We hire out floor-laying equipment, and our crews still compact fresh slabs by hand, one poker at a time. We want a cordless, wheeled concrete vibrator robot that one worker walks behind and that works three immersion pokers at once.

1. Volume is 40 machines a year. It is a premium product: hire customers pay for uptime.
2. The pokers stand 600 mm apart across the slab, with 60 mm heads at 12,000 vibrations a minute, as our site specifications ask. Beside walls the spacing must close to 450 mm or less.
3. The heads reach at least 150 mm below the level the wheels run on, and lift at least 300 mm above it.
4. Besides its own weight, the machine lifts 180 N of clinging concrete and suction.
5. One stop takes 15 s: drive 600 mm, lower, vibrate for 5 s, raise. Stiff mixes need up to 15 s of vibration.
6. It runs for 2 hours of such 15 s stops on one charge, at 48 V to suit our chargers. One person changes the battery without tools.
7. The wheels run on the top reinforcement mat, in 100 mm of wet concrete. Apart from the wheels and pokers, everything stays 50 mm or more above the surface.
8. For moving it passes a 900 mm gate. It weighs no more than 210 kg and has crane lifting points.
9. It drives at 2.5 km/h or more, and reverses at no more than 1.5 km/h.
10. Its brake holds it on a 6 degree ramp, facing either way.
11. All powered motion stops when the operator lets go, and an emergency stop is within reach.
12. It withstands splashes, grit and hosing down.
13. The maker is a metal fabricator with a machine shop. Hard moulds and casting dies can't be paid back at this volume, and a small crew does the assembly.

The designer's answer:

## What hangs on the front

The pokers must work ahead of the wheels, so the load at the front rules the design. Each vibrator set (motor, hose and head) comes to about 11 kg, and the bracket and wings to 8 kg, so 41 kg hangs at the boom's tip. Added up piece by piece, with the 22 kg battery, the machine comes to 190 kg, and I use that for loads.

## Choices that set the layout

| Question | Taken | Set aside, and why |
|---|---|---|
| Lifting the pokers | Parallelogram boom, 820 mm long | A single arm tilts the motors by its whole 48 degree swing. A vertical slide needs 640 mm of travel ahead of the front wheels, and its weight unloads the braked rear ones. |
| Driving the heads | Motor above, flexible shaft down | The 80 x 30 mm stator doesn't fit a 60 mm head. At 46 mm across, equal torque needs about 30 x (80/46)² = 91 mm of length, where the eccentric must be. |
| Steering | Front fork, linked to a handlebar column | Skid steering drags the tyres over the mat: 0.4 x 1,860 N x 0.33 m = 245 N m, or 98 N m a side. The drive is rated at 45. |
| Lower boom link | Ladder of closed tubes | Open sections fail in twist (below). |

## Lift: one actuator for 640 mm

The boom swings from 8 degrees down to 40 up. A 120 mm actuator stroke does this with a lever of 153 mm when the boom is level and 120 mm at the top.

- Tip weight: 41 x 9.81 x 0.82 = 330 N m.
- The links' own weight: about 20 N m.
- Concrete and suction: 180 N x 0.82 m = 148 N m, taken as 150.
- Level: 500 / 0.153 = 3.3 kN. At 40 degrees: 381 / 0.120 = 3.2 kN. The actuator gives 4 kN.

At 35 mm/s, down and up take 6.9 s, which is 46% of a 15 s stop. The actuator is rated for 50%.

Boom pivots and actuator foot share one carriage on two 20 mm rods. A handwheel on an M16 screw trims the depth by 50 mm without changing the stroke. The screw's 2.5 degree lead angle makes it self-locking. The boom's moment about the depth screw, which carries the weight, is about 750 N m and becomes 750 / 0.358 = 2.1 kN at each crosshead's bushes. Square tubes therefore tie the posts' heads together under the top plate.

## When an outer head snags

At its 4.4 kN peak the actuator can pull a snagged head with (4,400 x 0.153 - 350) / 0.82 = 390 N. That head is 600 mm off centre, so the boom sees about 235 N m of twist. Shared by two 19 x 38 mm tubes of 3.2 mm wall, the shear is 118,000 / (2 x 554 x 3.175) = 34 MPa. The same tubes slit open would see about 345 MPa, beyond what 6061-T6 stands. Bending at the ties and softened metal at the welds come on top and need a test.

## Spacing and the gate

Each outer motor rides on a slider that moves 200 mm along its wing, so the pitch runs from 600 to 401 mm. The wings fold forward to 70 degrees from square, and a pin locks them spread or folded. The rear tyres then set the width, 812 mm.

## Heads that shake at 200 Hz

The eccentric carries 3.5 kg mm, so its force is 0.0035 x (2π x 200)² = 5.5 kN. Four 6204 bearings share it at 1.4 kN each. With a rating near 13 kN, life is (13/1.4)³ = 800 million turns, about 1,100 h for one bearing and 1,100 / 4^0.9 = 320 h for a head's four. The load turns with the shaft, so the outer rings are pressed in and the inner rings slide.

Each motor gives 0.9 N m, or 1.1 kW. What stiff concrete takes is to be tested. A fan blows through 33 bores in the can's wall.

## Wheels on the mat

Tyres of 500 mm put the axles well above the concrete. The lowest fixed parts, the frame's uprights, stand 170 mm above the mat. One transaxle drives and brakes the rear wheels: 190 degrees/s x 0.25 m = 0.83 m/s, or 3.0 km/h. Its rated pull is 2 x 45 / 0.25 = 360 N. Slurry-coated tyres slip at about 0.4 x 0.36 x 1,860 = 270 N, so grip is the limit. The front axle doesn't rock, so the differential locks by itself when a wheel lifts.

## Energy and control

Three pokers at 1.3 kW for 5 s take 5.4 Wh. Running light during the lift takes 1.7, and lift, travel and lamp 0.8: 7.9 Wh a stop. Two hours are 480 stops, or 3.8 kWh. The pack holds 48 x 90 = 4.3 kWh.

The drives' run signals return through the hand levers, so letting go stops wheels, boom and pokers. Reverse needs an unlocking selector and is held to 1.2 km/h; a body switch behind the control box cancels it.

The motor cables are gripped in a cleat on the carriage and run inside the upper link. Each loop at a joint is at least 20 mm longer than full lift needs.

## Pieces for forty machines

| Pieces | Material | Process, and what it asks |
|---|---|---|
| Frame, fork | S235; stub axles S355; kingpin 42CrMo4 | Sawn tube, laser-cut plate, turned stubs and kingpin, welded, the kingpin with preheat. Thin walls take rivet nuts. |
| Steering arms, rear hubs | S355 | Laser cut and bored; turned |
| Carriage and tip plates | 6061-T6 | Laser cut, feet milled. One round dowel seat locates and one slot clocks, so hole spacing isn't critical. |
| Upper link, panels | 5052-H32 | Laser cut and folded |
| Lower link, wings | 6061-T6 | Sawn box tube |
| Boom pins, depth screw | Stainless 303 | Turned |
| Motor cans, coupling housings | 6061-T6 | Turned; milled |
| Head cones, tubes, tips, eccentrics | 42CrMo4 | Turned; all but the cones to be hardened where they wear, which the model doesn't state yet |
| Door, side shell | ASA | Vacuum formed, with 3 degrees of draft |
| Fan cowls | PA12 | Sintered powder, no tool |

Transaxle, actuator, wheels, motor kits, flexible shafts, controllers and battery are bought.

## Building and servicing it

The welded frame takes the rear axle, fork and wheels, then the carriage, electronics and rear panel. Column, bridge and front panels follow, then boom, pokers and wings, and last battery and shell. A sprung plunger releases each hose. The battery sits behind a magnetic door, under one hand knob.

## Check against the brief

| Target | Verdict |
|---|---|
| 40 a year, no hard tools | Met: only the door and side shell need moulds, which can be wood. Assembly hours still to be estimated. |
| Premium price level | Not costed. Uptime isn't shown: change intervals for head bearings and flexible shafts must be set. |
| 600 mm pitch, closing to 450 | Met: 600 to 401. The outer heads stand 42 mm ahead of the middle one. |
| 60 mm heads, 12,000 a minute | 60 mm met. 12,000 is the motors' rating at 48 V; at a low pack's 42 V they fall to about 10,500, so they need a winding that gives 12,000 there. Speed in stiff concrete is to be tested. |
| 150 mm down, 300 mm up | Met: 170 with the trim fully raised; 385 with the hoses hanging straight |
| 180 N lifted | Met: 3.3 of 4 kN |
| 15 s stop | Met: 6.9 s lift and 5 s vibration leave 3.1 s for travel, which takes 0.7 s plus starting and stopping |
| 2 h | Met by calculation with a new pack: 3.8 of 4.3 kWh. Aged below 88% it misses, so a bigger pack or a replacement limit must be settled. With 15 s of vibration it drops to about 1.6 h. |
| Battery change | No tools needed, but the pack weighs 22 kg and comes out over the rear wheel: one person needs a slide-out tray or two lighter packs. The bar must be centred or a lever blocks the door |
| 50 mm above the concrete | Met: 70. The pokers' hoses dip in with the heads. |
| 900 mm gate | Met: 812 |
| 210 kg | About 190 without front brakes; to be weighed |
| Crane points | Eyes in the boom's cheeks, and a third sling leg round the front axle. The chassis hangs on two M6 screws, about 32 MPa each; load test needed. |
| 2.5 km/h, reverse 1.5 | Met: 3.0 (2.6 at 42 V) and 1.2. Pull in 100 mm of concrete to be tested. |
| 6 degree ramp | **Missed nose down** |
| Stop on letting go, emergency stop | Met with sound switches; the button is about 0.4 m from either grip. How a lever switch stuck closed is caught must be designed. |
| Splash and hosing | Controllers and panel switches are IP65 to IP67; battery, actuator, transaxle, hand levers, throttle, gauge and lamp still need a rating; the whole machine to be tested |

The ramp is the price of braking only the rear wheels. They carry 36% of the weight, so at a friction of 0.4 they slide from tan⁻¹(0.4 x 0.364 / 1.41) = 5.9 degrees. The 1.41 is 1 + 0.4 x 683 / 660: the centre of mass, 683 mm up, shifts load to the front wheels. With the wings folded it is 4.6. Nose uphill they grip to 10 degrees, where the transaxle's brake must hold 81 N m (its maker has to confirm this), so every ramp must be taken that way round. No machine should go out on hire until the front wheels too have spring-applied brakes that fall in with the transaxle's. The model still lacks these front brakes. With all four wheels braked, 6 degrees asks for a friction of only tan 6° = 0.11. To hold the machine alone, the front pair needs 1,860 x sin 6° x 0.25 = 49 N m, or 25 a wheel. Still to be worked out are their seats on the front axle, the drive from the hubs, seals against slurry, a cable that follows the steering, and whether the travel controller's brake output can release all three brakes.

design.py (build123d, millimetres) builds the pieces and their assembly, and ends with product, the parts list, where each made piece names the folder of its shop programs. Its other words: bodies: what moves as one, the first standing still; joins: how the copies of a body hold; joints: a tree, each at 0 in the pose drawn; stops: copies that meet at the end of a range; loops: pins that close a linkage; couples: gears, screws, belts and cables; rolls: how it runs on the floor; cables: drawn only; order: each copy with the way it comes from, and how far; show: about six seconds of the product at work; along: threaded on before the wire is fixed; digs: goes into the ground; yearly: how many are made in a year; spec: the ratings, loads, sizes and flows of such a product; drives: what moves each axis; tools: tool points with their payload. Part 1 of 5:

FILE: design.py
"""Slabrator: a cordless walk-behind carrier for three concrete pokers. X forward, Y left, Z up, origin under the rear axle."""
from functools import cache
from math import asin, atan2, cos, degrees, hypot, radians, sin, tan

from build123d import *


# Stock
T2, T3, T5, T6, T10, T13, T19, T32 = 1.9, 3.04, 4.76, 6.35, 9.53, 12.7, 19.05, 31.75
TUBE, TUBE_WALL, TUBE_R, RAIL_H = 25.4, 3.175, 4.8, 50.8
COARSE = {3: 0.5, 4: 0.7, 5: 0.8, 6: 1, 8: 1.25, 10: 1.5, 12: 1.75, 14: 2, 16: 2}  # ISO 261 pitches
CLEAR = {3: 3.4, 4: 4.5, 5: 5.5, 6: 6.6, 8: 9, 10: 11, 14: 15}  # ISO 273 clearance holes
SUNK = 2.24  # ISO 10642 head, in diameters
FINE = 1.5  # pitch of the head, gland and plunger threads
PRESS, JOURNAL = 0.02, 0.01  # interference of an N7 seat on a bearing's outer ring, and of a k5 journal in its inner ring
RIVET_NUT = {4: (6, 9, 4.5), 5: (7, 10, 5.5), 6: (9, 11.5, 6.5)}  # hole, length as set, thread
CLINCH_HOLE, LEAD_IN, WASHER_T = 5.4, 0.5, 2.5  # for M4 clinch nuts; chamfer of a seat; ISO 7089 M12 and M14
CLIPS = {9: (5, 12, 0.8, 1.5, 13, 19, 283), 28: (6, 15, 1, 1.8, 24, 31.5, 304)}  # P-clips by bore: screw, band width and thickness, liner, reach of screw and legs, arc of the liner
DOWEL, DOWEL_L = 5, 20  # ISO 2338, two in each plate that carries a pivot or a guide
DOWEL_SLOT = (DOWEL + 1, DOWEL + 0.02, DOWEL_L / 2 + 1)  # the second dowel's seat: length, width, depth

# Wheels: 20x7-8 tyres on rims with four M10 on PCD 110
WHEEL_R, WHEELBASE, FRONT_HALF_TRACK, REAR_HALF_TRACK = 250, 660, 238, 314
LUGS, LUG_H, BEAD_R, RIM_R = 16, 12, 102, 120
DISC_IN, DISC_T, WHEEL_PCD, PILOT, HUB_FLANGE, HUB_FLANGE_T = 2, 4, 110, 80, 132, 12
HUB_BACK, HUB_FACE, KEY_AT, KEY_L, KEY_W, KEYWAY = -40, 8, -16, 32, 6, 12.8  # rear hub, from the wheel's middle
STUB_SHOULDER, SPACER_L, STUB_ROOT, STUB_END = -46, 36, -123, 78  # front hub
FRONT_FLANGE_T = 16  # the front hub is aluminium: 1.6 d of thread for the wheel bolts
OUTER_BEARING = STUB_SHOULDER + 12 + SPACER_L
STUB_NUT = OUTER_BEARING + 12 + SPACER_L

# Shell
REAR, TOWER, NOSE, BOTTOM, KNEE, TOP, SLOPE = -112, 280, 655, 518, 790, 1295, 39
HALF, RIM_DEPTH, CORNER, EDGE, SKIN, DRAFT = 140, 31.5, 20, 10, 3, 3
RECESS, PANEL_R, PANEL_FOOT, SEAM, WINDOW_SILL, SLOT_FOOT = 3, 8, 524, 700, 1100, 800
EDGE_BREAK = 0.3  # on cut edges that a hand meets
DOOR_HOLE, DOOR_DISH, DISH_D, DISH_DEPTH = (-20, 562), (390, 592), 90, 3
FINGER_NOTCH = (600, 60, 20)  # in the door's underside: x, length, depth
HINGE_AXIS, HINGE_Z, HINGE_L, HINGE_SCREW, LEAF_T, LEAF_REACH = (-116.5, -143), (700, 1148), 56, 16, 2.5, 26

# Frame
FRAME = 107  # half its width
POST_Y = FRAME - TUBE / 2
BACK, FRONT, TOWER_IN = REAR + RECESS + T2, NOSE - RECESS - T2, TOWER - RECESS - T2  # the panels' inner faces
REAR_POST, FRONT_POST = BACK + TUBE / 2, TOWER_IN - TUBE / 2
FLOOR = BOTTOM + RECESS
DECK = FLOOR + T5
RAIL_TOP = DECK + RAIL_H
ROOF = TOP - RECESS - T2
POST_TOP = ROOF - T10
TOP_RAIL = (REAR_POST + TUBE / 2, FRONT_POST - TUBE / 2)  # ties the posts' heads, so that the top plate isn't bent by the boom's moment
TOP_WINDOWS, TOP_WINDOW_W = ((-78, -42), (32, 70), (138, 186)), 136
CROSS_X = (478, FRONT - TUBE / 2)
BRIDGE_Z, BRIDGE_SCREW_Y = RAIL_TOP + TUBE, 50
LONG_STANDOFF, SHELL_STANDOFF, CATCH_STANDOFF, STUD = 50, 30, 20, 10
NOSE_TOP = BRIDGE_Z + T13 + LONG_STANDOFF + T2 + RECESS
TOE = TOWER + (KNEE - NOSE_TOP) / tan(radians(SLOPE))
NOSE_STANDOFFS = [(CROSS_X[0] + 30, y) for y in (-62, 62)]
NOSE_SCREW_Y, FRONT_SCREW_Z, REAR_SCREW_Z = 70, (830, 1070), 920
ROOF_SCREWS = [(x, y) for x in (-40, 220) for y in (-POST_Y, POST_Y)]
SHELL_Z, BUFFER_Z, CATCH_Z, RAIL_STUD = (680, 1268), (850, 1190), 700, (560, DECK + RAIL_H / 2)
SHELL_SCREWS = [(x, z) for x in (REAR_POST, FRONT_POST) for z in SHELL_Z] + [RAIL_STUD]
CATCHES = [(FRONT_POST, CATCH_Z), RAIL_STUD]
BATTERY, BATTERY_AT, BATTERY_TAB = (300, 160, 225), (80, 14, RAIL_TOP + T2), 6
TRAY_NOTCH = 18  # lets the knob's rivet nut and its setting tool through to the rail
FLOOR_CABLE = (120, -40)

# Rear axle, from the axle's centre
UPRIGHT = [(60, FLOOR - WHEEL_R), (262, FLOOR - WHEEL_R), (262, 240), (226, 160), (226, -55), (200, -80), (165, -80), (165, 150), (60, 195)]
AXLE_PLATE = [(68, 265), (222, 265), (238, 241), (192, 163), (192, -40), (160, -62), (-58, -62), (-58, 40), (40, 150)]
AXLE_BOLTS, STRAP_BOLTS = [(178, 135), (178, -35)], [(90, 218), (195, 228)]
AXLE_TUBE, AXLE_TUBE_END, TRAVEL_MOTOR, TRAVEL_MOTOR_D, CASE_T = 42, 268, (105, 55), 110, 66
CASE_BOLTS = [(40 * cos(radians(a)), 40 * sin(radians(a))) for a in (70, 160, 250, 340)]
WEB_X, WEB_FOOT, TIE = 208, 100, (196, -48)

# Steering
KINGPIN_X, CROWN_Z, CROWN_L, LEG_Y, FRONT_AXLE, FRONT_AXLE_HALF = 578, 493, 86, 63, 38.1, 165
COLUMN_X, LOCK, STOP_R, STOP_D, STOP_H = -185, 30, 62, 19.05, 22
SHAFT, UNIT_BOLTS, UNIT_FLANGE, UNIT_H, UNIT_RING = 25.4, 99, 14, 35.8, 1.7  # UCFL205-16 bearing units
COLUMN_D, KINGPIN_FILLET = SHAFT - 0.04, 1  # the column is ground to slide through both units
ARM_Z, ARM_R, ARM_W, BALL_W, ROD_END_L, JAM = 564, 60, 44, 14, 48, 25
ARM_TAIL, ARM_SLIT, PINCH_Y, ARM_PIN, ARM_PIN_L = 32, 6.35, -21, 8, 40  # an arm is clamped, and clocked by an ISO 8752 pin
LINK_Z, LINK_D, LINK_L = ARM_Z - BALL_W / 2, 15.875, KINGPIN_X - COLUMN_X - 2 * (JAM + 5)
BRACKET_Z, BRACKET_H, BRACKET_SCREWS = (660, 1278), 65, (26, 52)
STEM_Z, COLUMN_PORT, REAR_GLAND_Z = 1322, 1150, 1080
BAR_D, BAR_X, BAR_Z, BAR_HALF, BAR_R, BAR_BEND, BAR_DROOP, BAR_TAIL, GRIP_L = 22.225, 70, 15.5, 190, 70, 62, 12, 180, 120
CLAMP_Y, CLAMP_SCREW, CLAMP_GAP = 55, 18, 0.5
BOX_BACK, BOX_FRONT, BOX_HALF, BOX_BEVEL = -32, 99, 95, 18
BOX_STANDOFFS, TOGGLES = [(-15, -55), (-15, 55)], [(30, y) for y in (-50, -15, 20, 55)]  # three pokers, then the lift
SELECTOR, BODY_SWITCH, BODY_PAD = (0, -32), (0, 33), (60, 50)  # forward or reverse; y and z in the box's rear end; the pad's diameter and reach
TERMINALS, TERMINAL_X, TERMINAL_SCREW = (18, 84, 12), 30, 37
STOP_BUTTON = (-5, 25)
KEY_SWITCH, START_BUTTON, GAUGE = (-45, 1165), (-45, 1115), (45, 1165)

# Boom and its carriage
PIVOT_X, PIVOT_Z, PIVOT_GAP, BOOM_L, BOOM_ANGLE = 290, 1262, 105, 820, 8
PIN_D, PIN_FLATS, SLEEVE_D, SLEEVE_HOLE, SLEEVE_HALF, CHEEK_Y = 16, 19, 23.8, 24, 62, 63.3
UPPER_W, UPPER_T, UPPER_TOP, UPPER_LEG, LINK_TAIL = 69.5, T6, 31, 25, 20
LOWER_W, LOWER_T, LOWER_H, LOWER_NOSE = 112, T19, 38.1, 55  # a ladder of closed tubes: it takes the twist when an outer head snags
LINK_TIES, LINK_TIE_W, LINK_GAP = (453, 770), 50.8, LOWER_W - 2 * LOWER_T
LUG_PIN, LAMP_AT, LAMP_CABLE = (145, -50), 165, (120, -10)
BUNDLE, BUNDLE_CLIPS, CLIP_Z = 28, (225, 560), 5  # the three motor cables hang in two clips on the upper link's left leg
SOCKET_X = {"right": 690, "left": 765, "middle": 725}  # staggered, so that each cable has the channel's width for its bend
SOCKET_Z, SOCKET_HOLE, SOCKET_IN, SOCKET_OUT, ELBOW, ELBOW_TURN = -4, 20.5, 12, 34, 25, 70
FOOT_PIN, CLEVIS_W, EYE_D, STROKE, STROKE_OUT = (296, 870), 49.5, 12, 120, 42
CASE_TOP, CASE_FOOT, CASE_FRONT, CASE_W, CASE_GLAND = -56, -276, 122, 66, (44, 20)  # the actuator's motor case, from its head pin; its M16 gland's place and height
CARRIAGE_X, CARRIAGE_FOOT, CARRIAGE_TOP, CARRIAGE_HALF, TRIM = 250, 829, 1300, 76, 50
CARRIAGE_BACK = CARRIAGE_X - T13
ROD_X, ROD_Y, ROD_D, SHELF_TOP, CROSSHEAD_SCREWS = 208, 52, 20, 828, (-33, 0, 33)
ROD_L, ROD_HOLE = 460, 20.24  # a rod's top end floats in a 51/64 inch hole, whatever height the frame welds up to
CROSSHEAD_Z = (SHELF_TOP, POST_TOP - TRIM - T32)
CHEEK_SCREWS, LUG_SCREWS, CLEVIS_SCREWS = (-12, 8, 28), (-16, 16), (2, 25, 48)
CHEEK_DOWELS, LUG_DOWELS, CLEVIS_DOWELS, CROSSHEAD_DOWELS = (-2, 18), (-6, 6), (-24, 37), (-58, 58)
HARNESS = {"left": (-18, 13), "middle": (0, 13), "right": (18, 13), "lamp": (-32, 5)}  # each cable's y and diameter in the cleats
CLEAT_W, CLEAT_H, CLEAT_SCREW, CLEAT_GRIP, LIFT_LEAD, LIFT_CLIP_Z = 108, 16, 46, 0.94, 9, 936  # the grip is a seat over its cable's diameter
CLEAT_X, HARNESS_Z = CARRIAGE_BACK - T13 / 2, CROSSHEAD_Z[1] - CLEAT_H
SCREW_X, SCREW_FOOT, HANDWHEEL_Z, HANDWHEEL_D, NUT_D, NUT_FLANGE, NUT_SCREWS = 104, 1165, 1304, 130, 26, 8, 19.5
HUB_PIN, HUB_PIN_L = 4, 26  # an ISO 8752 pin through the handwheel's hub
THRUST_BORE, THRUST_D, THRUST_H, THRUST_CAP_D, THRUST_CAP_T = 17, 30, 9, 35, 2  # a 51103 bearing under the handwheel
LIFT_COLLAR_D, LIFT_COLLAR_H, COLLAR_PIN, COLLAR_PIN_L = 25, 12, 6, 24  # under the top plate: the chassis hangs on it when it is craned
TIP_X, TIP_Z = PIVOT_X + BOOM_L * cos(radians(BOOM_ANGLE)), PIVOT_Z + BOOM_L * sin(radians(BOOM_ANGLE))
HEAD_PIN = (PIVOT_X + LUG_PIN[0] * cos(radians(BOOM_ANGLE)) - LUG_PIN[1] * sin(radians(BOOM_ANGLE)),
            PIVOT_Z + LUG_PIN[0] * sin(radians(BOOM_ANGLE)) + LUG_PIN[1] * cos(radians(BOOM_ANGLE)))
ACTUATOR_L = hypot(HEAD_PIN[0] - FOOT_PIN[0], HEAD_PIN[1] - FOOT_PIN[1])
ACTUATOR_LEAN = degrees(atan2(HEAD_PIN[0] - FOOT_PIN[0], HEAD_PIN[1] - FOOT_PIN[1]))

# Tip bracket, from the upper tip pivot, and wings
TIP_BACK, TIP_FOOT, WING_X, WING_Y, WING_Z = 70, -131, 104, 70, -20
WING_R = 0.8  # the corners of extruded aluminium tube
WING_T, WING_H, WING_TAIL, WING_L, SWEEP, FOLD, LOCK_R, WING_PLAY = 25.4, 63.5, 14, 596, 4.5, 70, 45, 0.5
HINGE_Z_LOW, HINGE_Z_HIGH = WING_Z - WING_H / 2 - T13, WING_Z + WING_H / 2 + WING_PLAY
TIP_SIDE_SCREWS, HINGE_SCREWS, POST_SCREW_Y, GUSSET_SCREWS = (0, -35, -80, -115), (-40, 0, 40), 27, (-78, -100)
TIP_SIDE_DOWELS, HINGE_DOWELS = (-17, -97), (-20, 20)
INDEX_R, INDEX_D, INDEX_L = 27, 8, 100  # the pin that locks a wing, spread or folded
POKER_PITCH, MOTOR_AHEAD, SLIDER_W, SLIDER_H, SLIDE, SLIDER_PLAY = 600, 99, 70, 88, 200, 0.2
LINER = 0.5  # bearing strip in the sliders
REACH = (POKER_PITCH - WING_Y + MOTOR_AHEAD * sin(radians(SWEEP))) / cos(radians(SWEEP))
SLIDER_SCREWS = [(y, z) for y in (-25, 25) for z in (-38, 38)]
STOP_SCREW_Z, STOP_HEAD = (-12, 12), 8.5

# Vibrator motor, from the top of its coupling housing
HOUSING_R, HOUSING_H, HOUSING_DROP, TONGUE_W, TONGUE_L, PLUNGER_X, PLUNGER_Z = 38, 77, 6, 50, 60, 36, -59
MOUNT_BACK, MOUNT_L, PAD_T, MOUNT_SIDE_X, MOUNT_SIDE_Z = 10, 34, T3, -49, (-21, -56)
MOUNT_X = -TONGUE_L - MOUNT_BACK
MOUNT_SCREWS = [(y, z) for y in (-13, 13) for z in (-18, 18)]
PAD_X = MOTOR_AHEAD + MOUNT_X - PAD_T
PLUNGER_FLAT = 0.5 - HOUSING_H / 2  # the top of the flat that the plunger seats on
CAN_D, CAN_H, SHIELD_T, LID_Z, CAN_SCREW_R, GLAND_Z, GLAND_SEAT = 100, 104, 8, 80, 44.5, 23, 47  # the fan's cowl stands on the can from LID_Z up
BAND, OUTLET = (26, 3, 1), (50, 5, 8)  # grooves round the can: z, width, depth; the cooling air leaves by the deep one
STATOR_D, SHRINK, STACK, END_TURN, SPLICE_R = 80, 0.08, (37, 67), 6, 30  # the can is shrunk on the stator and grips it to 80 K over
SHIELD_SCREW_R, SPIGOT, FERRULE_D, DRIVE_HEX = 29, 40, 26, 10
LOWER_BEARING_Z, UPPER_BEARING_Z, WAVE_H, BOSS_D, BOSS_TOP, MOTOR_HEX = 2, 76, 1.4, 38, 88, (-24, -2)
# 10 l/s through the bores in the can's wall make 4 W/K: the 126 W lost at full torque warm it by 32 K
AIR_D, AIR_R, AIR_PLACES, FAN_D, FAN_Z, FAN_H, FAN_BORE, FAN_HUB, COWL_T, COWL_FOOT = 4.8, 45, 36, 72, 89, 11, 10, 8, 2.5, 8

# Flexible shaft, as it trails, and head, from the top of its cone
HOSE_D, HOSE_TOP, HOSE_OUT, HOSE_OUT_R, HOSE_RUN, TRAIL, TRAIL_R, CUFF_L, CORE_D = 32, -187, 10, 700, 150, 22, 1140, 14, 12
HOSE_SWAGED, SWAGE_L = 26, 60  # inside the ferrule
HEAD_D, HEAD_L, NECK_D, CONE_L, TUBE_L = 60, 310, 40, 48, 226
HEAD_THREAD, HOSE_THREAD, NOSE_L, RING_SEAT, RETAINER_L = 50, 30, 20, 47.5, 10
SOCKET_DEPTH, SOCKET_TAIL, CORE_FLOAT = 22, 10, 5  # the core rests in the head and slides 5 either way on the motor's hexagon
CONE_FLATS, CONE_FLAT_L, TIP_FLATS, TIP_FLAT_L = 46, 30, 50, 32  # for spanners
# The unbalance turns with the shaft, so the outer rings are the tight ones: seats 47 N6, journals 20 g6, shoulders to the 6204's abutment sizes
HEAD_BORE, HEAD_JOURNAL, HEAD_ABUTMENT, NOSE_GAP = 46.98, 19.99, 41.4, 0.3
HEAD_BEARINGS = (-CONE_L - NOSE_L - NOSE_GAP - RETAINER_L - 28, -CONE_L - TUBE_L + NOSE_L + NOSE_GAP)  # lower faces of the two 6204 pairs
CHAMBER_D, CHAMBER = 50, (HEAD_BEARINGS[1] + 34, HEAD_BEARINGS[0] - 6)  # the tube is bored out round the weight, between the bearings' shoulders
CONE_BORE, CONE_BORE_TOP = 38, -34  # the cone is bored out under its spanner flats
WEIGHT_D, WEIGHT_FLAT, WEIGHT_SHOULDER, HEAD_HEX = 40, 8.5, 3, (-62, -39)  # 3.5 kg mm, 5.5 kN at 200 Hz

# Electronics on the left-hand plate: (x, z) of each middle, then length, width and height
BUFFER_H, PLATE_Z = 20, (815, 1235)
PLATE_Y = FRAME + BUFFER_H
MODULES = {"Vibrator controller": ([(-30, 1150), (65, 1150), (160, 1150)], (150, 80, 42)), "Travel controller": ([(-40, 992)], (130, 80, 42)),
           "Converter": ([(41, 992)], (130, 74, 40)), "Actuator driver": ([(108, 992)], (90, 56, 26)),
           "Contactor": ([(168, 1002)], (90, 60, 50)), "Precharger": ([(223, 1002)], (90, 44, 26)), "Fuse block": ([(136, 877)], (90, 110, 46))}
POLE_ROW, POLE_PITCH = 30, 16  # the fuse block's sealed terminals stand in two rows
BOARD, BOARD_AT, BOARD_HOLES = (100, 64, 1.6), (-5, 867), [(x, y) for x in (-45, 45) for y in (-27, 27)]
BOARD_PLUGS = {"Right": (-33, 25), "Middle": (-22, 25), "Left": (-11, 25), "Lift": (2, 25), "Travel": (18, 25), "Lamp": (33, 25), "Handlebar": (-15, -25), "Supply": (30, -25)}
BOARD_LEADS = {plug: 5 if plug in ("Lamp", "Handlebar") else 4 for plug in BOARD_PLUGS}  # their cables' diameters
BOARD_BOX, BOARD_WALL, BOARD_Z, BOARD_FLANGE = (124, 88, 34), 3, 9, 69

X, Y, Z = Vector(1, 0, 0), Vector(0, 1, 0), Vector(0, 0, 1)
UP, DOWN, LOW = (Align.CENTER, Align.CENTER, Align.MIN), (Align.CENTER, Align.CENTER, Align.MAX), (Align.MIN,) * 3
SIDES, HAND = (-1, 1), {-1: "right", 1: "left"}


# Features that many pieces share
def aim(spot, way):
    """A place at spot whose z points that way."""
    return Location(Plane(spot, z_dir=way))


def polar(r, angle):
    return r * cos(radians(angle)), r * sin(radians(angle))


def holes(d, depth, way, *spots):
    """Holes in a face that looks that way."""
    with Locations(*[aim(s, way) for s in spots]):
        Cylinder(d / 2, depth, align=DOWN, mode=Mode.SUBTRACT)


def tapped(size, depth, way, *spots):
    """Blind threads, drilled three pitches deeper."""
    holes(size, depth, way, *spots)
    holes(size - COARSE[size], depth + 3 * COARSE[size], way, *spots)


def countersunk(size, depth, way, *spots):
    holes(CLEAR[size], depth, way, *spots)
    with Locations(*[aim(s, way) for s in spots]):
        Cone(size / 2, SUNK * size / 2, (SUNK - 1) * size / 2, align=DOWN, mode=Mode.SUBTRACT)


def led_in(d, depth, way, *spots):
    """Seats with a chamfer at the mouth."""
    holes(d, depth, way, *spots)
    with Locations(*[aim(s, way) for s in spots]):
        Cone(d / 2, d / 2 + LEAD_IN, LEAD_IN, align=DOWN, mode=Mode.SUBTRACT)


def dowelled(way, seat, slot):
    """Blind seats for a pair of dowels. The round one, drilled 0.5 deeper than it is reamed, locates; a slot in line with it only clocks."""
    holes(DOWEL, DOWEL_L / 2 + 1.5, way, seat)
    holes(DOWEL - 0.2, DOWEL_L / 2 + 2, way, seat)
    length, width, depth = DOWEL_SLOT
    with BuildSketch(Plane(slot, x_dir=Vector(slot) - Vector(seat), z_dir=way)) as sketch:
        SlotOverall(length, width)
    extrude(sketch.sketch, -depth, mode=Mode.SUBTRACT)


def spanner_flats(af, z0, z1):
    for side in SIDES:
        block((-af, af), (side * af / 2, side * af), (z0, z1), Mode.SUBTRACT)


def rivet_holes(nuts):
    """Holes in a tube's wall for flush rivet nuts, each (size, face, spot)."""
    for size, face, spot in nuts:
        hole = RIVET_NUT[size][0]
        holes(hole, TUBE_WALL, face, spot)
        with Locations(aim(spot, face)):
            Cone(hole / 2, hole / 2 + 0.5, 0.5, align=DOWN, mode=Mode.SUBTRACT)


def block(x, y, z, mode=Mode.ADD):
    """A box between the limits x, y and z."""
    with Locations((min(x), min(y), min(z))):
        Box(abs(x[1] - x[0]), abs(y[1] - y[0]), abs(z[1] - z[0]), align=LOW, mode=mode)


def outline(corners, r=0, plane=Plane.XY):
    """A polygon with corners rounded by r, or by a corner's third number."""
    with BuildSketch(plane) as sketch:
        with BuildLine():
            Polyline(*[c[:2] for c in corners], close=True)
        make_face()
        for c in corners:
            if radius := c[2] if len(c) > 2 else r:
                fillet(sketch.vertices().sort_by_distance((*c[:2], 0))[0], radius)
    return sketch.sketch


def folded(corners, t, r, plane):
    """The section of a sheet whose middle runs through corners, bent with the inside radius r."""
    with BuildSketch(plane) as sketch:
        with BuildLine():
            FilletPolyline(*corners, radius=r + t / 2)
        trace(line_width=t)
    return sketch.sketch


def turned(profile):
    """A solid of revolution about z through the points (r, z)."""
    revolve(outline(profile, plane=Plane.XZ), Axis.Z)


def ring(outside, bore, z0, z1, mode=Mode.ADD):
    with BuildSketch(Plane.XY.offset(z0)) as sketch:
        Circle(outside / 2)
        if bore:
            Circle(bore / 2, mode=Mode.SUBTRACT)
    extrude(sketch.sketch, z1 - z0, mode=mode)


def hexagon(af, z0, z1, mode=Mode.ADD):
    with BuildSketch(Plane.XY.offset(z0)) as sketch:
        RegularPolygon(af / 2, 6, major_radius=False)
    extrude(sketch.sketch, z1 - z0, mode=mode)


def box_tube(w, h, length, plane, r=TUBE_R):
    """Welded steel tube has round corners, extruded aluminium next to none."""
    with BuildSketch(plane) as sketch:
        RectangleRounded(w, h, r)
        if r > TUBE_WALL:
            RectangleRounded(w - 2 * TUBE_WALL, h - 2 * TUBE_WALL, r - TUBE_WALL, mode=Mode.SUBTRACT)
        else:
            Rectangle(w - 2 * TUBE_WALL, h - 2 * TUBE_WALL, mode=Mode.SUBTRACT)
    extrude(sketch.sketch, length)


def inset(corners, by):
    """An anticlockwise polygon, drawn in all round."""
    moved = []
    for a, b, c in zip(corners[-1:] + corners, corners, corners[1:] + corners[:1]):
        m, n = [Z.cross(Vector(q) - Vector(p)).normalized() for p, q in ((a, b), (b, c))]
        moved.append(tuple(Vector(b) + (m + n) * (by / (1 + m.dot(n))))[:2])
    return moved


SIDE = [(REAR, BOTTOM), (NOSE, BOTTOM), (NOSE, NOSE_TOP), (TOE, NOSE_TOP), (TOWER, KNEE), (TOWER, TOP), (REAR, TOP)]
SHELL_ORIGIN = Vector(0, 0, BOTTOM)
SIDE_VIEW = Plane.XZ.shift_origin(-SHELL_ORIGIN)  # shell pieces have their origin on the body's underside


# Frame
def make_floor_plate():
    with BuildPart() as plate:
        block((BACK, FRONT), (-FRAME, FRAME), (0, T5))
        holes(40, T5, -Z, (KINGPIN_X, 0, 0))
        holes(CLEAR[14], T5, -Z, *[(KINGPIN_X + s * UNIT_BOLTS / 2, 0, 0) for s in SIDES])
        holes(20.5, T5, -Z, (*FLOOR_CABLE, 0))
        swing = LOCK - degrees(0.5 / STOP_R)
        with BuildSketch():  # the stop post runs in this slot
            SlotArc(CenterArc((KINGPIN_X, 0), STOP_R, -90 - swing, 2 * swing, mode=Mode.PRIVATE), STOP_D + 1)
        extrude(amount=T5, mode=Mode.SUBTRACT)
    return plate.part


BRACKET_HOLES = [z - s for z in BRACKET_Z for s in BRACKET_SCREWS]
HINGE_HOLES = [z + s * HINGE_SCREW for z in HINGE_Z for s in SIDES]


def up_post(*rows):
    """A post's rivet nuts; each row is (size, face, heights)."""
    return [(size, face, face * TUBE / 2 + Z * (z - RAIL_TOP)) for size, face, heights in rows for z in heights]


TUBE_NUTS = {  # the tubes' walls are too thin to tap
    "Right rail": [(5, -Y, (RAIL_STUD[0], -TUBE / 2, 0)), (6, Z, (BATTERY_AT[0], 0, RAIL_H / 2))],
    "Left rail": [(5, Y, (RAIL_STUD[0], TUBE / 2, 0))],
    "Right rear post": up_post((6, -X, BRACKET_HOLES), (5, -X, [REAR_SCREW_Z]), (4, -X, HINGE_HOLES)),
    "Left rear post": up_post((6, -X, BRACKET_HOLES), (5, -X, [REAR_SCREW_Z]), (5, Y, SHELL_Z), (6, Y, BUFFER_Z)),
    "Right front post": up_post((5, X, FRONT_SCREW_Z), (5, -Y, [CATCH_Z])),
    "Left front post": up_post((5, X, FRONT_SCREW_Z), (5, Y, SHELL_Z), (6, Y, BUFFER_Z)),
}


def rail(name):
    with BuildPart() as tube:
        box_tube(TUBE, RAIL_H, FRONT - BACK, Plane.YZ.offset(BACK))
        rivet_holes(TUBE_NUTS[name])
    return tube.part


def make_right_rail():
    return rail("Right rail")


def make_left_rail():
    return rail("Left rail")


def post(name):
    with BuildPart() as tube:
        box_tube(TUBE, TUBE, POST_TOP - RAIL_TOP, Plane.XY)
        rivet_holes(TUBE_NUTS[name])
    return tube.part


def make_right_rear_post():
    return post("Right rear post")


def make_left_rear_post():
    return post("Left rear post")


def make_right_front_post():
    return post("Right front post")


def make_left_front_post():
    return post("Left front post")


def make_top_rail():
    with BuildPart() as tube:
        box_tube(TUBE, TUBE, TOP_RAIL[1] - TOP_RAIL[0], Plane.YZ.offset(TOP_RAIL[0]))
        holes(8, TUBE_WALL, Z, *[(x, 0, TUBE / 2) for x, y in ROOF_SCREWS if y > 0])  # room for the roof screws' tips
        holes(4, TUBE_WALL, -Z, (sum(TOP_RAIL) / 2, 0, -TUBE / 2))  # vent for welding
    return tube.part


def make_rivet_nut(size):
    """As set: its neck has folded to a collar behind the wall."""
    hole, length, threaded = RIVET_NUT[size]
    r, collar, neck, fold = hole / 2, 0.675 * hole, size / 2 + 0.3, -TUBE_WALL - 1.2
    with BuildPart() as nut:
        turned([(neck, 0), (r + 0.5, 0), (r, -0.5), (r, -TUBE_WALL), (collar, -TUBE_WALL), (collar, fold), (r - 0.05, fold), (r - 0.05, -length),
                (size / 2, -length), (size / 2, threaded - length), (neck, threaded - length)])
    return nut.part


def make_cross_bar():
    with BuildPart() as bar:
        Box(TUBE, 2 * FRAME, TUBE)
        tapped(6, 14, Z, *[(0, s * BRIDGE_SCREW_Y, TUBE / 2) for s in SIDES])
        tapped(5, 12, X, *[(TUBE / 2, s * NOSE_SCREW_Y, 0) for s in SIDES])
    return bar.part


def make_top_plate():
    notch, wide = CARRIAGE_BACK - 9, CARRIAGE_HALF + 4
    with BuildPart() as plate:
        extrude(outline([(BACK + PANEL_R, -FRAME), (TOWER_IN, -FRAME), (TOWER_IN, -wide), (notch, -wide, 3), (notch, wide, 3), (TOWER_IN, wide),
                         (TOWER_IN, FRAME), (BACK + PANEL_R, FRAME)]), T10, dir=Z)
        with BuildSketch():
            for start, end in TOP_WINDOWS:
                with Locations(((start + end) / 2, 0)):
                    RectangleRounded(end - start, TOP_WINDOW_W, 12)
        extrude(amount=T10, mode=Mode.SUBTRACT)
        holes(50, T10, Z, (*STOP_BUTTON, T10))
        holes(18, T10, Z, (SCREW_X, 0, T10))
        holes(5, T10, Z, *[(x, y, T10) for x, y in ROOF_SCREWS])
        holes(ROD_HOLE, T10, Z, *[(ROD_X, s * ROD_Y, T10) for s in SIDES])
    return plate.part


def make_shelf():
    x0, x1, x2, inner = -22, FRONT_POST - TUBE / 2 - ROD_X, TOWER_IN - ROD_X - 8, FRAME - TUBE
    with BuildPart() as plate:
        extrude(outline([(x0, -FRAME + 8, 5), (x1, -FRAME + 8), (x1, -inner), (x2, -inner), (x2, inner), (x1, inner), (x1, FRAME - 8), (x0, FRAME - 8, 5)]), T6, dir=Z)
        holes(CLEAR[8], T6, -Z, *[(0, s * ROD_Y, 0) for s in SIDES])
    return plate.part


def make_battery_tray():
    half, front, back = BATTERY[0] / 2 + 3 + T2 / 2, 6 - FRAME, BATTERY_AT[1] + BATTERY[1] / 2 + 0.1
    with BuildPart() as tray:
        extrude(folded([(-half, 30), (-half, T2 / 2), (half, T2 / 2), (half, 30)], T2, 2, Plane.XZ.offset(-front)), back - 2 - front, dir=Y)
        extrude(folded([(back - 10, T2 / 2), (back + T2 / 2, T2 / 2), (back + T2 / 2, 30)], T2, 2, Plane.YZ), half - 12, both=True)  # stops the pack at its seat
        with BuildSketch():
            RectangleRounded(220, 110, 15)
            with Locations((0, front)):
                SlotCenterPoint((0, 0), (0, -POST_Y - front), TRAY_NOTCH)
        extrude(amount=T2, mode=Mode.SUBTRACT)
    return tray.part


def make_upright():
    with BuildPart() as plate:
        extrude(outline([c if c[1] > 250 else (*c, 12) for c in UPRIGHT], plane=Plane.XZ), T10 / 2, both=True)
        holes(8, T10, Y, *[(x, T10 / 2, z) for x, z in AXLE_BOLTS + STRAP_BOLTS])
    return plate.part


def make_axle_web():
    with BuildPart() as plate:
        block((0, T5), (T10 - FRAME, FRAME - T10), (0, FLOOR - WHEEL_R - WEB_FOOT))
    return plate.part


def make_axle_tie():
    with BuildPart() as tube:
        box_tube(TUBE, TUBE, 2 * (FRAME - T10), Plane.XZ.offset(T10 - FRAME))
        holes(4, TUBE_WALL, -Z, (0, 0, -TUBE / 2))  # vent for welding
    return tube.part


def make_bridge():
    with BuildPart() as plate:
        extrude(outline([(x - KINGPIN_X, y) for x, y in ((CROSS_X[0] - 12, -74), (CROSS_X[1] + 11, -74), (CROSS_X[1] + 11, 74), (CROSS_X[0] - 12, 74))], 8), T13, dir=Z)
        holes(40, T13, Z, (0, 0, T13))
        holes(CLEAR[14], T13, Z, *[(0, s * UNIT_BOLTS / 2, T13) for s in SIDES])
        holes(CLEAR[6], T13, Z, *[(x - KINGPIN_X, s * BRIDGE_SCREW_Y, T13) for x in CROSS_X for s in SIDES])
        holes(5, T13, Z, *[(x - KINGPIN_X, y, T13) for x, y in NOSE_STANDOFFS])
    return plate.part


# Rear axle and wheels
def make_axle_plate():
    with BuildPart() as plate:
        extrude(outline(AXLE_PLATE, 12, Plane.XZ), T6 / 2, both=True)
        holes(AXLE_TUBE + 1, T6, Y, (0, T6 / 2, 0))
        holes(TRAVEL_MOTOR_D + 2, T6, Y, (TRAVEL_MOTOR[0], T6 / 2, TRAVEL_MOTOR[1]))
        holes(CLEAR[8], T6, Y, *[(x, T6 / 2, z) for x, z in AXLE_BOLTS + STRAP_BOLTS + CASE_BOLTS])
        holes(18, T6, Y, (100, T6 / 2, 246))  # lashing eye
        holes(8.5, T6, Y, (150, T6 / 2, 185), (212, T6 / 2, 248))
    return plate.part


def make_axle_strap():
    (x0, z0), (x1, z1) = STRAP_BOLTS
    with BuildPart() as strap:
        with BuildSketch(Plane.XZ):
            with Locations(((x0 + x1) / 2 - 8, (z0 + z1) / 2 - 1)):
                SlotOverall(156, 26, rotation=degrees(atan2(z1 - z0, x1 - x0)))
        extrude(amount=T5)
        holes(CLEAR[8], T5, Y, *[(x, 0, z) for x, z in STRAP_BOLTS])
    return strap.part


COLLAR_T = 12
COLLAR = [(AXLE_TUBE / 2 + 0.55, 0), (49.5, 0), (50, 0.5), (50, COLLAR_T - 0.5), (49.5, COLLAR_T), (AXLE_TUBE / 2 + 0.55, COLLAR_T), (AXLE_TUBE / 2 + 0.05, COLLAR_T - 0.5), (AXLE_TUBE / 2 + 0.05, 0.5)]


def make_axle_collar():
    with BuildPart() as collar:
        turned(COLLAR)
        holes(8, COLLAR_T, -Z, *[(x, y, 0) for x, y in CASE_BOLTS])
    return collar.part


def make_transaxle_case():
    face = FRAME + T6
    with BuildPart() as case:
        with BuildSketch(Plane.XZ.offset(face)):
            Circle(55)
            with Locations(TRAVEL_MOTOR):
                Circle(68)
            turn = degrees(atan2(*TRAVEL_MOTOR[::-1]))
            lean = 90 + degrees(atan2(13, (hypot(*TRAVEL_MOTOR) ** 2 - 13**2) ** 0.5))
            far = [tuple(m + p for m, p in zip(TRAVEL_MOTOR, polar(68, turn + s * lean))) for s in SIDES]
            Polygon(polar(55, turn - lean), *far, polar(55, turn + lean), align=None)
        extrude(amount=CASE_T)
        fillet(case.faces().sort_by(Axis.Y)[0].edges(), 22)
        Cylinder(AXLE_TUBE / 2, 2 * AXLE_TUBE_END, rotation=(90, 0, 0))
        for side in SIDES:
            holes(25.1, 60, side * Y, (0, side * AXLE_TUBE_END, 0))
        tapped(8, 16, Y, *[(x, -face, z) for x, z in CASE_BOLTS])
    return case.part


def make_transaxle_motor():
    r = TRAVEL_MOTOR_D / 2
    with BuildPart() as motor:  # the brake sits under the narrower cap
        turned([(0, 0), (r, 0), (r, 150, 6), (45, 150), (45, 195, 8), (0, 195)])
    return motor.part


def make_transaxle_shaft():
    root = AXLE_TUBE_END - 59.9 - REAR_HALF_TRACK
    with BuildPart() as shaft:
        turned([(0, root), (12.5, root), (12.5, HUB_BACK), (9.99, HUB_BACK), (9.99, HUB_FACE - 2), (9, HUB_FACE - 1), (0, HUB_FACE - 1)])
        with BuildSketch(Plane.YZ.offset(6.5)):  # DIN 6885 keyway
            with Locations((0, KEY_AT)):
                SlotOverall(KEY_L, KEY_W, rotation=90)
        extrude(amount=5, mode=Mode.SUBTRACT)
        tapped(10, 24, Z, (0, 0, HUB_FACE - 1))
    return shaft.part


def make_key():
    with BuildPart() as key:
        with BuildSketch():
            SlotOverall(KEY_L, KEY_W)
        extrude(amount=KEY_W)
    return key.part


WHEEL_BOLTS = [polar(WHEEL_PCD / 2, a) for a in (0, 90, 180, 270)]


def hub_flange(barrel, t):
    """From the hub's barrel round its flange to the rim's pilot."""
    r = HUB_FLANGE / 2
    return [(barrel, DISC_IN - t), (r - 1, DISC_IN - t), (r, DISC_IN - t + 1), (r, DISC_IN - 1), (r - 1, DISC_IN), (PILOT / 2 - 0.1, DISC_IN)]


REAR_HUB = [(10.5, HUB_BACK), (21, HUB_BACK), (22, HUB_BACK + 1), *hub_flange(22, HUB_FLANGE_T), (PILOT / 2 - 0.1, HUB_FACE - 1), (PILOT / 2 - 1.1, HUB_FACE),
            (10.5, HUB_FACE), (10, HUB_FACE - 0.5), (10, HUB_BACK + 0.5)]
SEAL_AT, HUB_MOUTH, HUB_SEAT = STUB_SHOULDER - 8, OUTER_BEARING + 18, (42 - PRESS) / 2
FRONT_HUB = [(21.5, SEAL_AT), (28, SEAL_AT), (29, SEAL_AT + 1), *hub_flange(29, FRONT_FLANGE_T), (PILOT / 2 - 0.1, HUB_MOUTH - 2), (PILOT / 2 - 2.1, HUB_MOUTH),
             (33, HUB_MOUTH), (30, HUB_MOUTH - 5), (21.5, HUB_MOUTH - 5), (HUB_SEAT, HUB_MOUTH - 5.5), (HUB_SEAT, OUTER_BEARING), (18, OUTER_BEARING), (18, STUB_SHOULDER + 12),
             (HUB_SEAT, STUB_SHOULDER + 12), (HUB_SEAT, SEAL_AT + 0.5)]


def make_rear_hub():
    with BuildPart() as hub:
        turned(REAR_HUB)
        block((0, KEYWAY), (-KEY_W / 2, KEY_W / 2), (HUB_BACK, HUB_FACE), Mode.SUBTRACT)  # DIN 6885 keyway
        holes(10, HUB_FLANGE_T, Z, *[(x, y, DISC_IN) for x, y in WHEEL_BOLTS])
    return hub.part


def make_front_hub():
    with BuildPart() as hub:
        turned(FRONT_HUB)
        holes(10, FRONT_FLANGE_T, Z, *[(x, y, DISC_IN) for x, y in WHEEL_BOLTS])
    return hub.part


HUB_SPACER = [(10.4, 0), (12.2, 0), (12.5, 0.3), (12.5, SPACER_L - 0.3), (12.2, SPACER_L), (10.4, SPACER_L), (10.1, SPACER_L - 0.3), (10.1, 0.3)]


def make_hub_spacer():
    with BuildPart() as spacer:
        turned(HUB_SPACER)
    return spacer.part


def make_rim():
    half = [(88, 22), (BEAD_R, 38), (BEAD_R, 68), (RIM_R - 4, 68), (RIM_R, 71), (RIM_R, 76), (RIM_R - 3, 76), (RIM_R - 6, 71), (BEAD_R - 2.5, 71, 4), (BEAD_R - 2.5, 39), (85.5, 23)]
    with BuildPart() as rim:
        turned(half + [(r, -z, *rest) for r, z, *rest in half[::-1]])
        ring(174, PILOT, DISC_IN, DISC_IN + DISC_T)
        holes(CLEAR[10], DISC_T, Z, *[(x, y, DISC_IN + DISC_T) for x, y in WHEEL_BOLTS])
        with Locations(Rot(0, 0, 45) * aim((93, 0, 30), (-1, 0, 1))):  # valve
            Cone(6, 4, 14, align=UP)
            Cylinder(4, 28, align=UP)
    return rim.part


def carcass(crown, wide, bead):
    """The section of the tyre's casing, out to the radius crown."""
    half = [(BEAD_R, bead), (RIM_R - 4, bead), (131, wide - 10), (148, wide - 2), (168, wide), (crown - 52, wide - 4), (crown - 36, wide - 13), (crown - 21, wide - 27), (crown - 8, wide - 48), (crown, 16)]
    return outline(half + [(r, -z) for r, z in half[::-1]], plane=Plane.XZ)


def make_tyre():
    with BuildPart() as tread:  # one chevron and one shoulder block
        with BuildSketch(Plane.YZ.offset(190)):
            Polygon((-10, -8), (10, -12), (14, 14), (34, 40), (20, 50), (-4, 22), align=None)
            Polygon((-34, 40), (-16, 36), (-4, 62), (-2, 100), (-28, 100), (-26, 64), align=None)
        extrude(amount=70)
        revolve(carcass(WHEEL_R, 95, 68).rotate(Axis.Z, 180), Axis.Z, mode=Mode.INTERSECT)
        revolve(carcass(WHEEL_R - LUG_H - 3, 86, 64).rotate(Axis.Z, 180), Axis.Z, mode=Mode.SUBTRACT)
    with BuildPart() as tyre:
        revolve(carcass(WHEEL_R - LUG_H, 89, 68) - carcass(WHEEL_R - LUG_H - 6, 84, 58), Axis.Z)
        add([tread.part.rotate(Axis.X, 180 * (k % 2)).rotate(Axis.Z, 180 * k / LUGS, transform=True) for k in range(2 * LUGS)])
    return tyre.part


# Steering
def make_fork_crown():
    with BuildPart() as plate:
        with BuildSketch():
            RectangleRounded(CROWN_L, 2 * (LEG_Y + T10 + 6), 5)
        extrude(amount=T13)
        holes(32.4, T13, -Z, (0, 0, 0))
    return plate.part


def make_stop_post():
    with BuildPart() as stop:
        ring(STOP_D, 0, 0, STOP_H)
    return stop.part


def make_fork_leg():
    back, high = KINGPIN_X - WHEELBASE, CROWN_Z - WHEEL_R
    with BuildPart() as leg:
        extrude(outline([(back - CROWN_L / 2 + 3, high), (-24, -32, 24), (42, -32, 24), (back + CROWN_L / 2 - 3, high)], plane=Plane.XZ), T10 / 2, both=True)
        holes(FRONT_AXLE + 0.4, T10, Y, (0, T10 / 2, 0))
    return leg.part


def make_front_axle():
    with BuildPart() as tube:
        ring(FRONT_AXLE, TUBE, -FRONT_AXLE_HALF, FRONT_AXLE_HALF)
        holes(4, FRONT_AXLE / 2, Y, (0, FRONT_AXLE / 2, 0))  # vent for welding
    return tube.part


STUB = [(0, STUB_ROOT), (11.6, STUB_ROOT), (12.6, STUB_ROOT + 1), (12.6, SEAL_AT - 8), (12.5, SEAL_AT - 7), (12.5, STUB_SHOULDER - 0.5), (12, STUB_SHOULDER), (9.99, STUB_SHOULDER), (9.99, STUB_NUT - 4), (9, STUB_NUT - 3),
        (6.5, STUB_NUT - 3), (6.5, STUB_NUT + 1), (8, STUB_NUT + 1), (8, STUB_END - 1.5), (6.5, STUB_END), (0, STUB_END)]


def make_stub_axle():
    with BuildPart() as stub:
        turned(STUB)
    return stub.part


KINGPIN_SEAT, KINGPIN_L = DECK + UNIT_RING - CROWN_Z, BRIDGE_Z + T13 + UNIT_H + 2 - CROWN_Z
KINGPIN = [(0, -6), (15, -6), (16, -5), (16, KINGPIN_SEAT - 0.5), (15.5, KINGPIN_SEAT), (SHAFT / 2 - 0.01, KINGPIN_SEAT, KINGPIN_FILLET), (SHAFT / 2 - 0.01, KINGPIN_L - 1),
           (SHAFT / 2 - 1, KINGPIN_L), (0, KINGPIN_L)]


def make_kingpin():
    with BuildPart() as pin:
        turned(KINGPIN)
        holes(ARM_PIN, 40, X, (20, 0, ARM_Z + T19 / 2 - CROWN_Z))
    return pin.part


def make_steering_arm(slit=ARM_SLIT):
    w = ARM_W / 2
    with BuildPart() as arm:
        extrude(outline([(-w, -ARM_TAIL, 3), (w, -ARM_TAIL, 3), (w, 16, 20), (11, ARM_R + 13, 9), (-11, ARM_R + 13, 9), (-w, 16, 20)]), T19, dir=Z)
        holes(SHAFT, T19, Z, (0, 0, T19))
        holes(10.1, T19, Z, (0, ARM_R, T19))
        holes(ARM_PIN, ARM_W, X, (w, 0, T19 / 2))
        holes(CLEAR[8], ARM_W, X, (w, PINCH_Y, T19 / 2))
        if slit:
            block((-slit / 2, slit / 2), (-ARM_TAIL, 0), (0, T19), Mode.SUBTRACT)
    return arm.part


def make_drag_link():
    with BuildPart() as link:
        ring(LINK_D, 0, 0, LINK_L)
        tapped(10, 24, Z, (0, 0, LINK_L))
        tapped(10, 24, -Z, (0, 0, 0))
    return link.part


def make_column_bracket():
    reach, half = REAR + RECESS - COLUMN_X, FRAME - 2
    with BuildPart() as bracket:
        extrude(folded([(-40, -T6 / 2), (reach - T6 / 2, -T6 / 2), (reach - T6 / 2, -BRACKET_H)], T6, 8, Plane.XZ), half, both=True)
        for side in SIDES:
            extrude(outline([(-41, side * 26), (-41, side * (half + 1)), (52, side * (half + 1)), (-14, side * 66)]), T6, dir=-Z, mode=Mode.SUBTRACT)
        holes(40, T6, Z, (0, 0, 0))
        holes(CLEAR[14], T6, Z, *[(0, s * UNIT_BOLTS / 2, 0) for s in SIDES])
        holes(CLEAR[6], T6, X, *[(reach, s * POST_Y, -z) for s in SIDES for z in BRACKET_SCREWS])
    return bracket.part


COLUMN_L, COLUMN_BORE = STEM_Z + 6 - ARM_Z, SHAFT - 2 * TUBE_WALL
COLUMN = [(COLUMN_BORE / 2, 0), (COLUMN_D / 2 - 1, 0), (COLUMN_D / 2, 1), (COLUMN_D / 2, COLUMN_L), (COLUMN_BORE / 2, COLUMN_L)]


def make_column():
    with BuildPart() as tube:
        turned(COLUMN)
        holes(ARM_PIN, 40, X, (20, 0, T19 / 2))
        holes(10, SHAFT / 2, X, (SHAFT / 2, 0, COLUMN_PORT - ARM_Z))
    return tube.part


def make_column_grommet():
    """As it sits in the column's round wall."""
    with BuildPart() as grommet:
        for outside, inside, d in ((COLUMN_D + 4, COLUMN_D, 15), (COLUMN_D, COLUMN_BORE, 10), (COLUMN_BORE, COLUMN_BORE - 3, 12)):
            with BuildPart():
                ring(outside, inside, -10, 10)
                with Locations(aim((0, 0, 0), X)):
                    Cylinder(d / 2, SHAFT, align=UP, mode=Mode.INTERSECT)
        holes(6, SHAFT, X, (SHAFT, 0, 0))
    return grommet.part


def make_column_plug():
    with BuildPart() as plug:
        turned([(0, -2.5), (SHAFT / 2, -2.5, 1.5), (SHAFT / 2, 0), (SHAFT / 2 - TUBE_WALL + 0.05, 0), (SHAFT / 2 - TUBE_WALL + 0.05, 4), (SHAFT / 2 - TUBE_WALL - 0.5, 5), (0, 5)])
    return plug.part


CLAMP_SCREWS = [(BAR_X + a * CLAMP_SCREW, b * CLAMP_Y) for a in SIDES for b in SIDES]


def make_stem_plate():
    with BuildPart() as plate:
        block((BOX_BACK, BOX_FRONT), (-BOX_HALF, BOX_HALF), (-T6, 0))
        holes(SHAFT + 0.3, T6, Z, (0, 0, 0))
        holes(4, T6, Z, *[(TERMINAL_X, s * TERMINAL_SCREW, 0) for s in SIDES])
        holes(5, T6, Z, *[(x, y, 0) for x, y in BOX_STANDOFFS])
    return plate.part

def half_clamp(hole):
    with BuildPart() as clamp:
        with BuildSketch(Plane.XZ):
            with Locations((0, -(BAR_Z + CLAMP_GAP) / 2)):
                Rectangle(2 * CLAMP_SCREW + 13, BAR_Z - CLAMP_GAP)
            Circle(BAR_D / 2, mode=Mode.SUBTRACT)
        extrude(amount=T19 / 2, both=True)
        holes(hole, BAR_Z, Z, *[(s * CLAMP_SCREW, 0, 0) for s in SIDES])
    return clamp.part


def make_bar_riser():
    return half_clamp(6)


def make_bar_clamp():
    return half_clamp(CLEAR[6])


def make_terminal_strip():
    with BuildPart() as strip:
        Box(*TERMINALS[:2], 3, align=UP)
        Box(TERMINALS[0], 2 * TERMINAL_SCREW - 10, TERMINALS[2], align=UP)
        holes(CLEAR[4], 3, Z, *[(0, s * TERMINAL_SCREW, 3) for s in SIDES])
    return strip.part


BAR_BACK = Vector(-cos(radians(BAR_DROOP)), 0, -sin(radians(BAR_DROOP)))


def bar_tail(side):
    """Where the handlebar leaves its bend, and which way it then runs."""
    c, s = polar(1, BAR_BEND)
    return Y * side * (BAR_HALF + BAR_R * s) + BAR_BACK * BAR_R * (1 - c), Y * side * c + BAR_BACK * s


def make_handlebar():
    with BuildPart() as bar:
        with BuildLine() as path:
            Line(-Y * BAR_HALF, Y * BAR_HALF)
            for side in SIDES:
                start, way = bar_tail(side)
                TangentArc(Y * side * BAR_HALF, start, tangent=Y * side)
                Line(start, start + way * BAR_TAIL)
        with BuildSketch(Plane(start + way * BAR_TAIL, z_dir=way)):  # 7/8 inch, for standard grips and levers
            Circle(BAR_D / 2)
            Circle(BAR_D / 2 - 2, mode=Mode.SUBTRACT)
        sweep(path=path.wire())
    return bar.part


def make_grip(bore):
    with BuildPart() as grip:
        turned([(bore / 2, 0), (19, 0, 1), (19, 5, 1), (15, 7), (15.5, GRIP_L + 3, 4), (0, GRIP_L + 3), (0, GRIP_L), (bore / 2, GRIP_L)])
    return grip.part


def make_lever():
    with BuildPart() as lever:
        extrude(outline([(-17, 0), (30, -6), (52, 4), (62, 40), (64, 125), (54, 125), (48, 48), (30, 44), (-17, 44)], 3, Plane.XZ), 7, both=True)
        with Locations((0, 0, 22)):
            Box(34, 34, 44)
        with Locations((30, 0, 20)):
            Box(36, 24, 36)
        Cylinder(BAR_D / 2, 120, mode=Mode.SUBTRACT)
    return lever.part


def hood_line(by):
    """The control box's section, drawn in from its outside."""
    high = LONG_STANDOFF + T2
    corners = inset([(BOX_HALF, 0), (BOX_HALF, high - BOX_BEVEL), (BOX_HALF - BOX_BEVEL, high), (BOX_BEVEL - BOX_HALF, high), (-BOX_HALF, high - BOX_BEVEL), (-BOX_HALF, 0)], by)
    return [(corners[0][0], 0), *corners[1:-1], (corners[-1][0], 0)]


def make_box_hood():
    with BuildPart() as hood:
        extrude(folded(hood_line(T2 / 2), T2, 2, Plane.YZ.offset(BOX_BACK)), BOX_FRONT - BOX_BACK, dir=X)
        with BuildSketch(Plane.XZ):
            with Locations((BAR_X, 0)):
                SlotCenterToCenter(2 * BAR_Z, BAR_D + 1, rotation=90)
        extrude(amount=BOX_HALF, both=True, mode=Mode.SUBTRACT)
        holes(12.2, T2, -Z, *[(x, y, LONG_STANDOFF) for x, y in (*TOGGLES, SELECTOR)])
        holes(CLEAR[5], T2, -Z, *[(x, y, LONG_STANDOFF) for x, y in BOX_STANDOFFS])
    return hood.part


def make_box_end():
    with BuildPart() as plate:
        extrude(outline([(y, z, 2 if z else 0) for y, z in hood_line(T2 + 0.1)], plane=Plane.YZ), T2, dir=X)
    return plate.part


def make_box_back():
    with BuildPart() as plate:
        add(make_box_end())
        holes(22.3, T2, -X, (0, *BODY_SWITCH))
    return plate.part


# Shell
def tray_body(side, wall, beyond=0):
    """The side shell's outer body, or with wall the room inside it; beyond carries it on past the rim."""
    with BuildPart() as body:
        rim = Plane(Y * side * (HALF - RIM_DEPTH) - SHELL_ORIGIN, x_dir=X, z_dir=-Y)
        concave = ((TOE, NOSE_TOP), (TOWER, KNEE))
        for out in (-beyond, RIM_DEPTH - wall):
            by = wall + out * tan(radians(DRAFT))
            add(outline([(*p, CORNER + (by if c in concave else -by)) for p, c in zip(inset(SIDE, by), SIDE)], plane=rim.offset(-side * out)))
        loft(ruled=True)
        fillet(body.faces().sort_by(Axis((0, 0, 0), Y * side))[-1].edges(), EDGE - wall)
        if side < 0:  # the door's round dish
            with Locations(aim((DOOR_DISH[0], wall - HALF, DOOR_DISH[1] - BOTTOM), -Y)):
                Cone(DISH_D / 2 - 4 + wall / 3, DISH_D / 2 + wall / 3, DISH_DEPTH, align=DOWN, mode=Mode.SUBTRACT)
    return body.part


def make_door():
    with BuildPart() as door:
        add(tray_body(-1, 0))
        add(tray_body(-1, SKIN), mode=Mode.SUBTRACT)
        holes(CLEAR[4], SKIN, -Y, *[(HINGE_AXIS[0] + LEAF_REACH, -HALF, z - BOTTOM) for z in HINGE_HOLES])
        holes(12, SKIN, -Y, (DOOR_HOLE[0], -HALF, DOOR_HOLE[1] - BOTTOM))
        x, length, depth = FINGER_NOTCH
        block((x - length / 2, x + length / 2), (RIM_DEPTH - HALF - depth, 0), (0, 2 * SKIN), Mode.SUBTRACT)
    return door.part


def make_side_shell():
    with BuildPart() as shell:
        add(tray_body(1, 0))
        add(tray_body(1, SKIN), mode=Mode.SUBTRACT)
        holes(7.4, SKIN, Y, *[(x, HALF, z - BOTTOM) for x, z in SHELL_SCREWS])  # room round the screws for the shell to swell in the sun
    return shell.part


WRAP = inset(SIDE, RECESS + T2 / 2)  # the middle of the centre panels


def on_slope(z):
    return WRAP[4][0] + (WRAP[4][1] - z) / tan(radians(SLOPE)), z


def make_rear_panel():
    face, roof = REAR + RECESS, TOP - RECESS - BOTTOM
    with BuildPart() as panel:
        extrude(folded([(WRAP[0][0], PANEL_FOOT), WRAP[6], (TOWER_IN - 6, WRAP[6][1])], T2, PANEL_R, SIDE_VIEW), FRAME, both=True)
        block((CARRIAGE_BACK - 9, TOWER), (-CARRIAGE_HALF - 4, CARRIAGE_HALF + 4), (roof - T2, roof), Mode.SUBTRACT)
        block((face, BACK), (ARM_R - 26, ARM_R + 17), (0, LINK_Z + 14 - BOTTOM), Mode.SUBTRACT)  # the drag link's way
        chamfer(panel.faces().sort_by(Axis.X)[0].edges().sort_by(Axis.Z)[:-1], EDGE_BREAK)  # the burr side's cut edges
        holes(THRUST_CAP_D + 2, T2, Z, (SCREW_X, 0, roof))
        holes(22.3, T2, Z, (*STOP_BUTTON, roof))
        holes(CLEAR[5], T2, Z, *[(x, y, roof) for x, y in ROOF_SCREWS])
        holes(22.3, T2, -X, *[(face, y, z - BOTTOM) for y, z in (KEY_SWITCH, START_BUTTON, GAUGE)])
        holes(10, T2, -X, (face, 0, REAR_GLAND_Z - BOTTOM))
        holes(CLEAR[6], T2, -X, *[(face, s * POST_Y, z - BOTTOM) for s in SIDES for z in BRACKET_HOLES])
        holes(CLEAR[5], T2, -X, *[(face, s * POST_Y, REAR_SCREW_Z - BOTTOM) for s in SIDES])
        holes(CLEAR[4], T2, -X, *[(face, -POST_Y, z - BOTTOM) for z in HINGE_HOLES])
    return panel.part
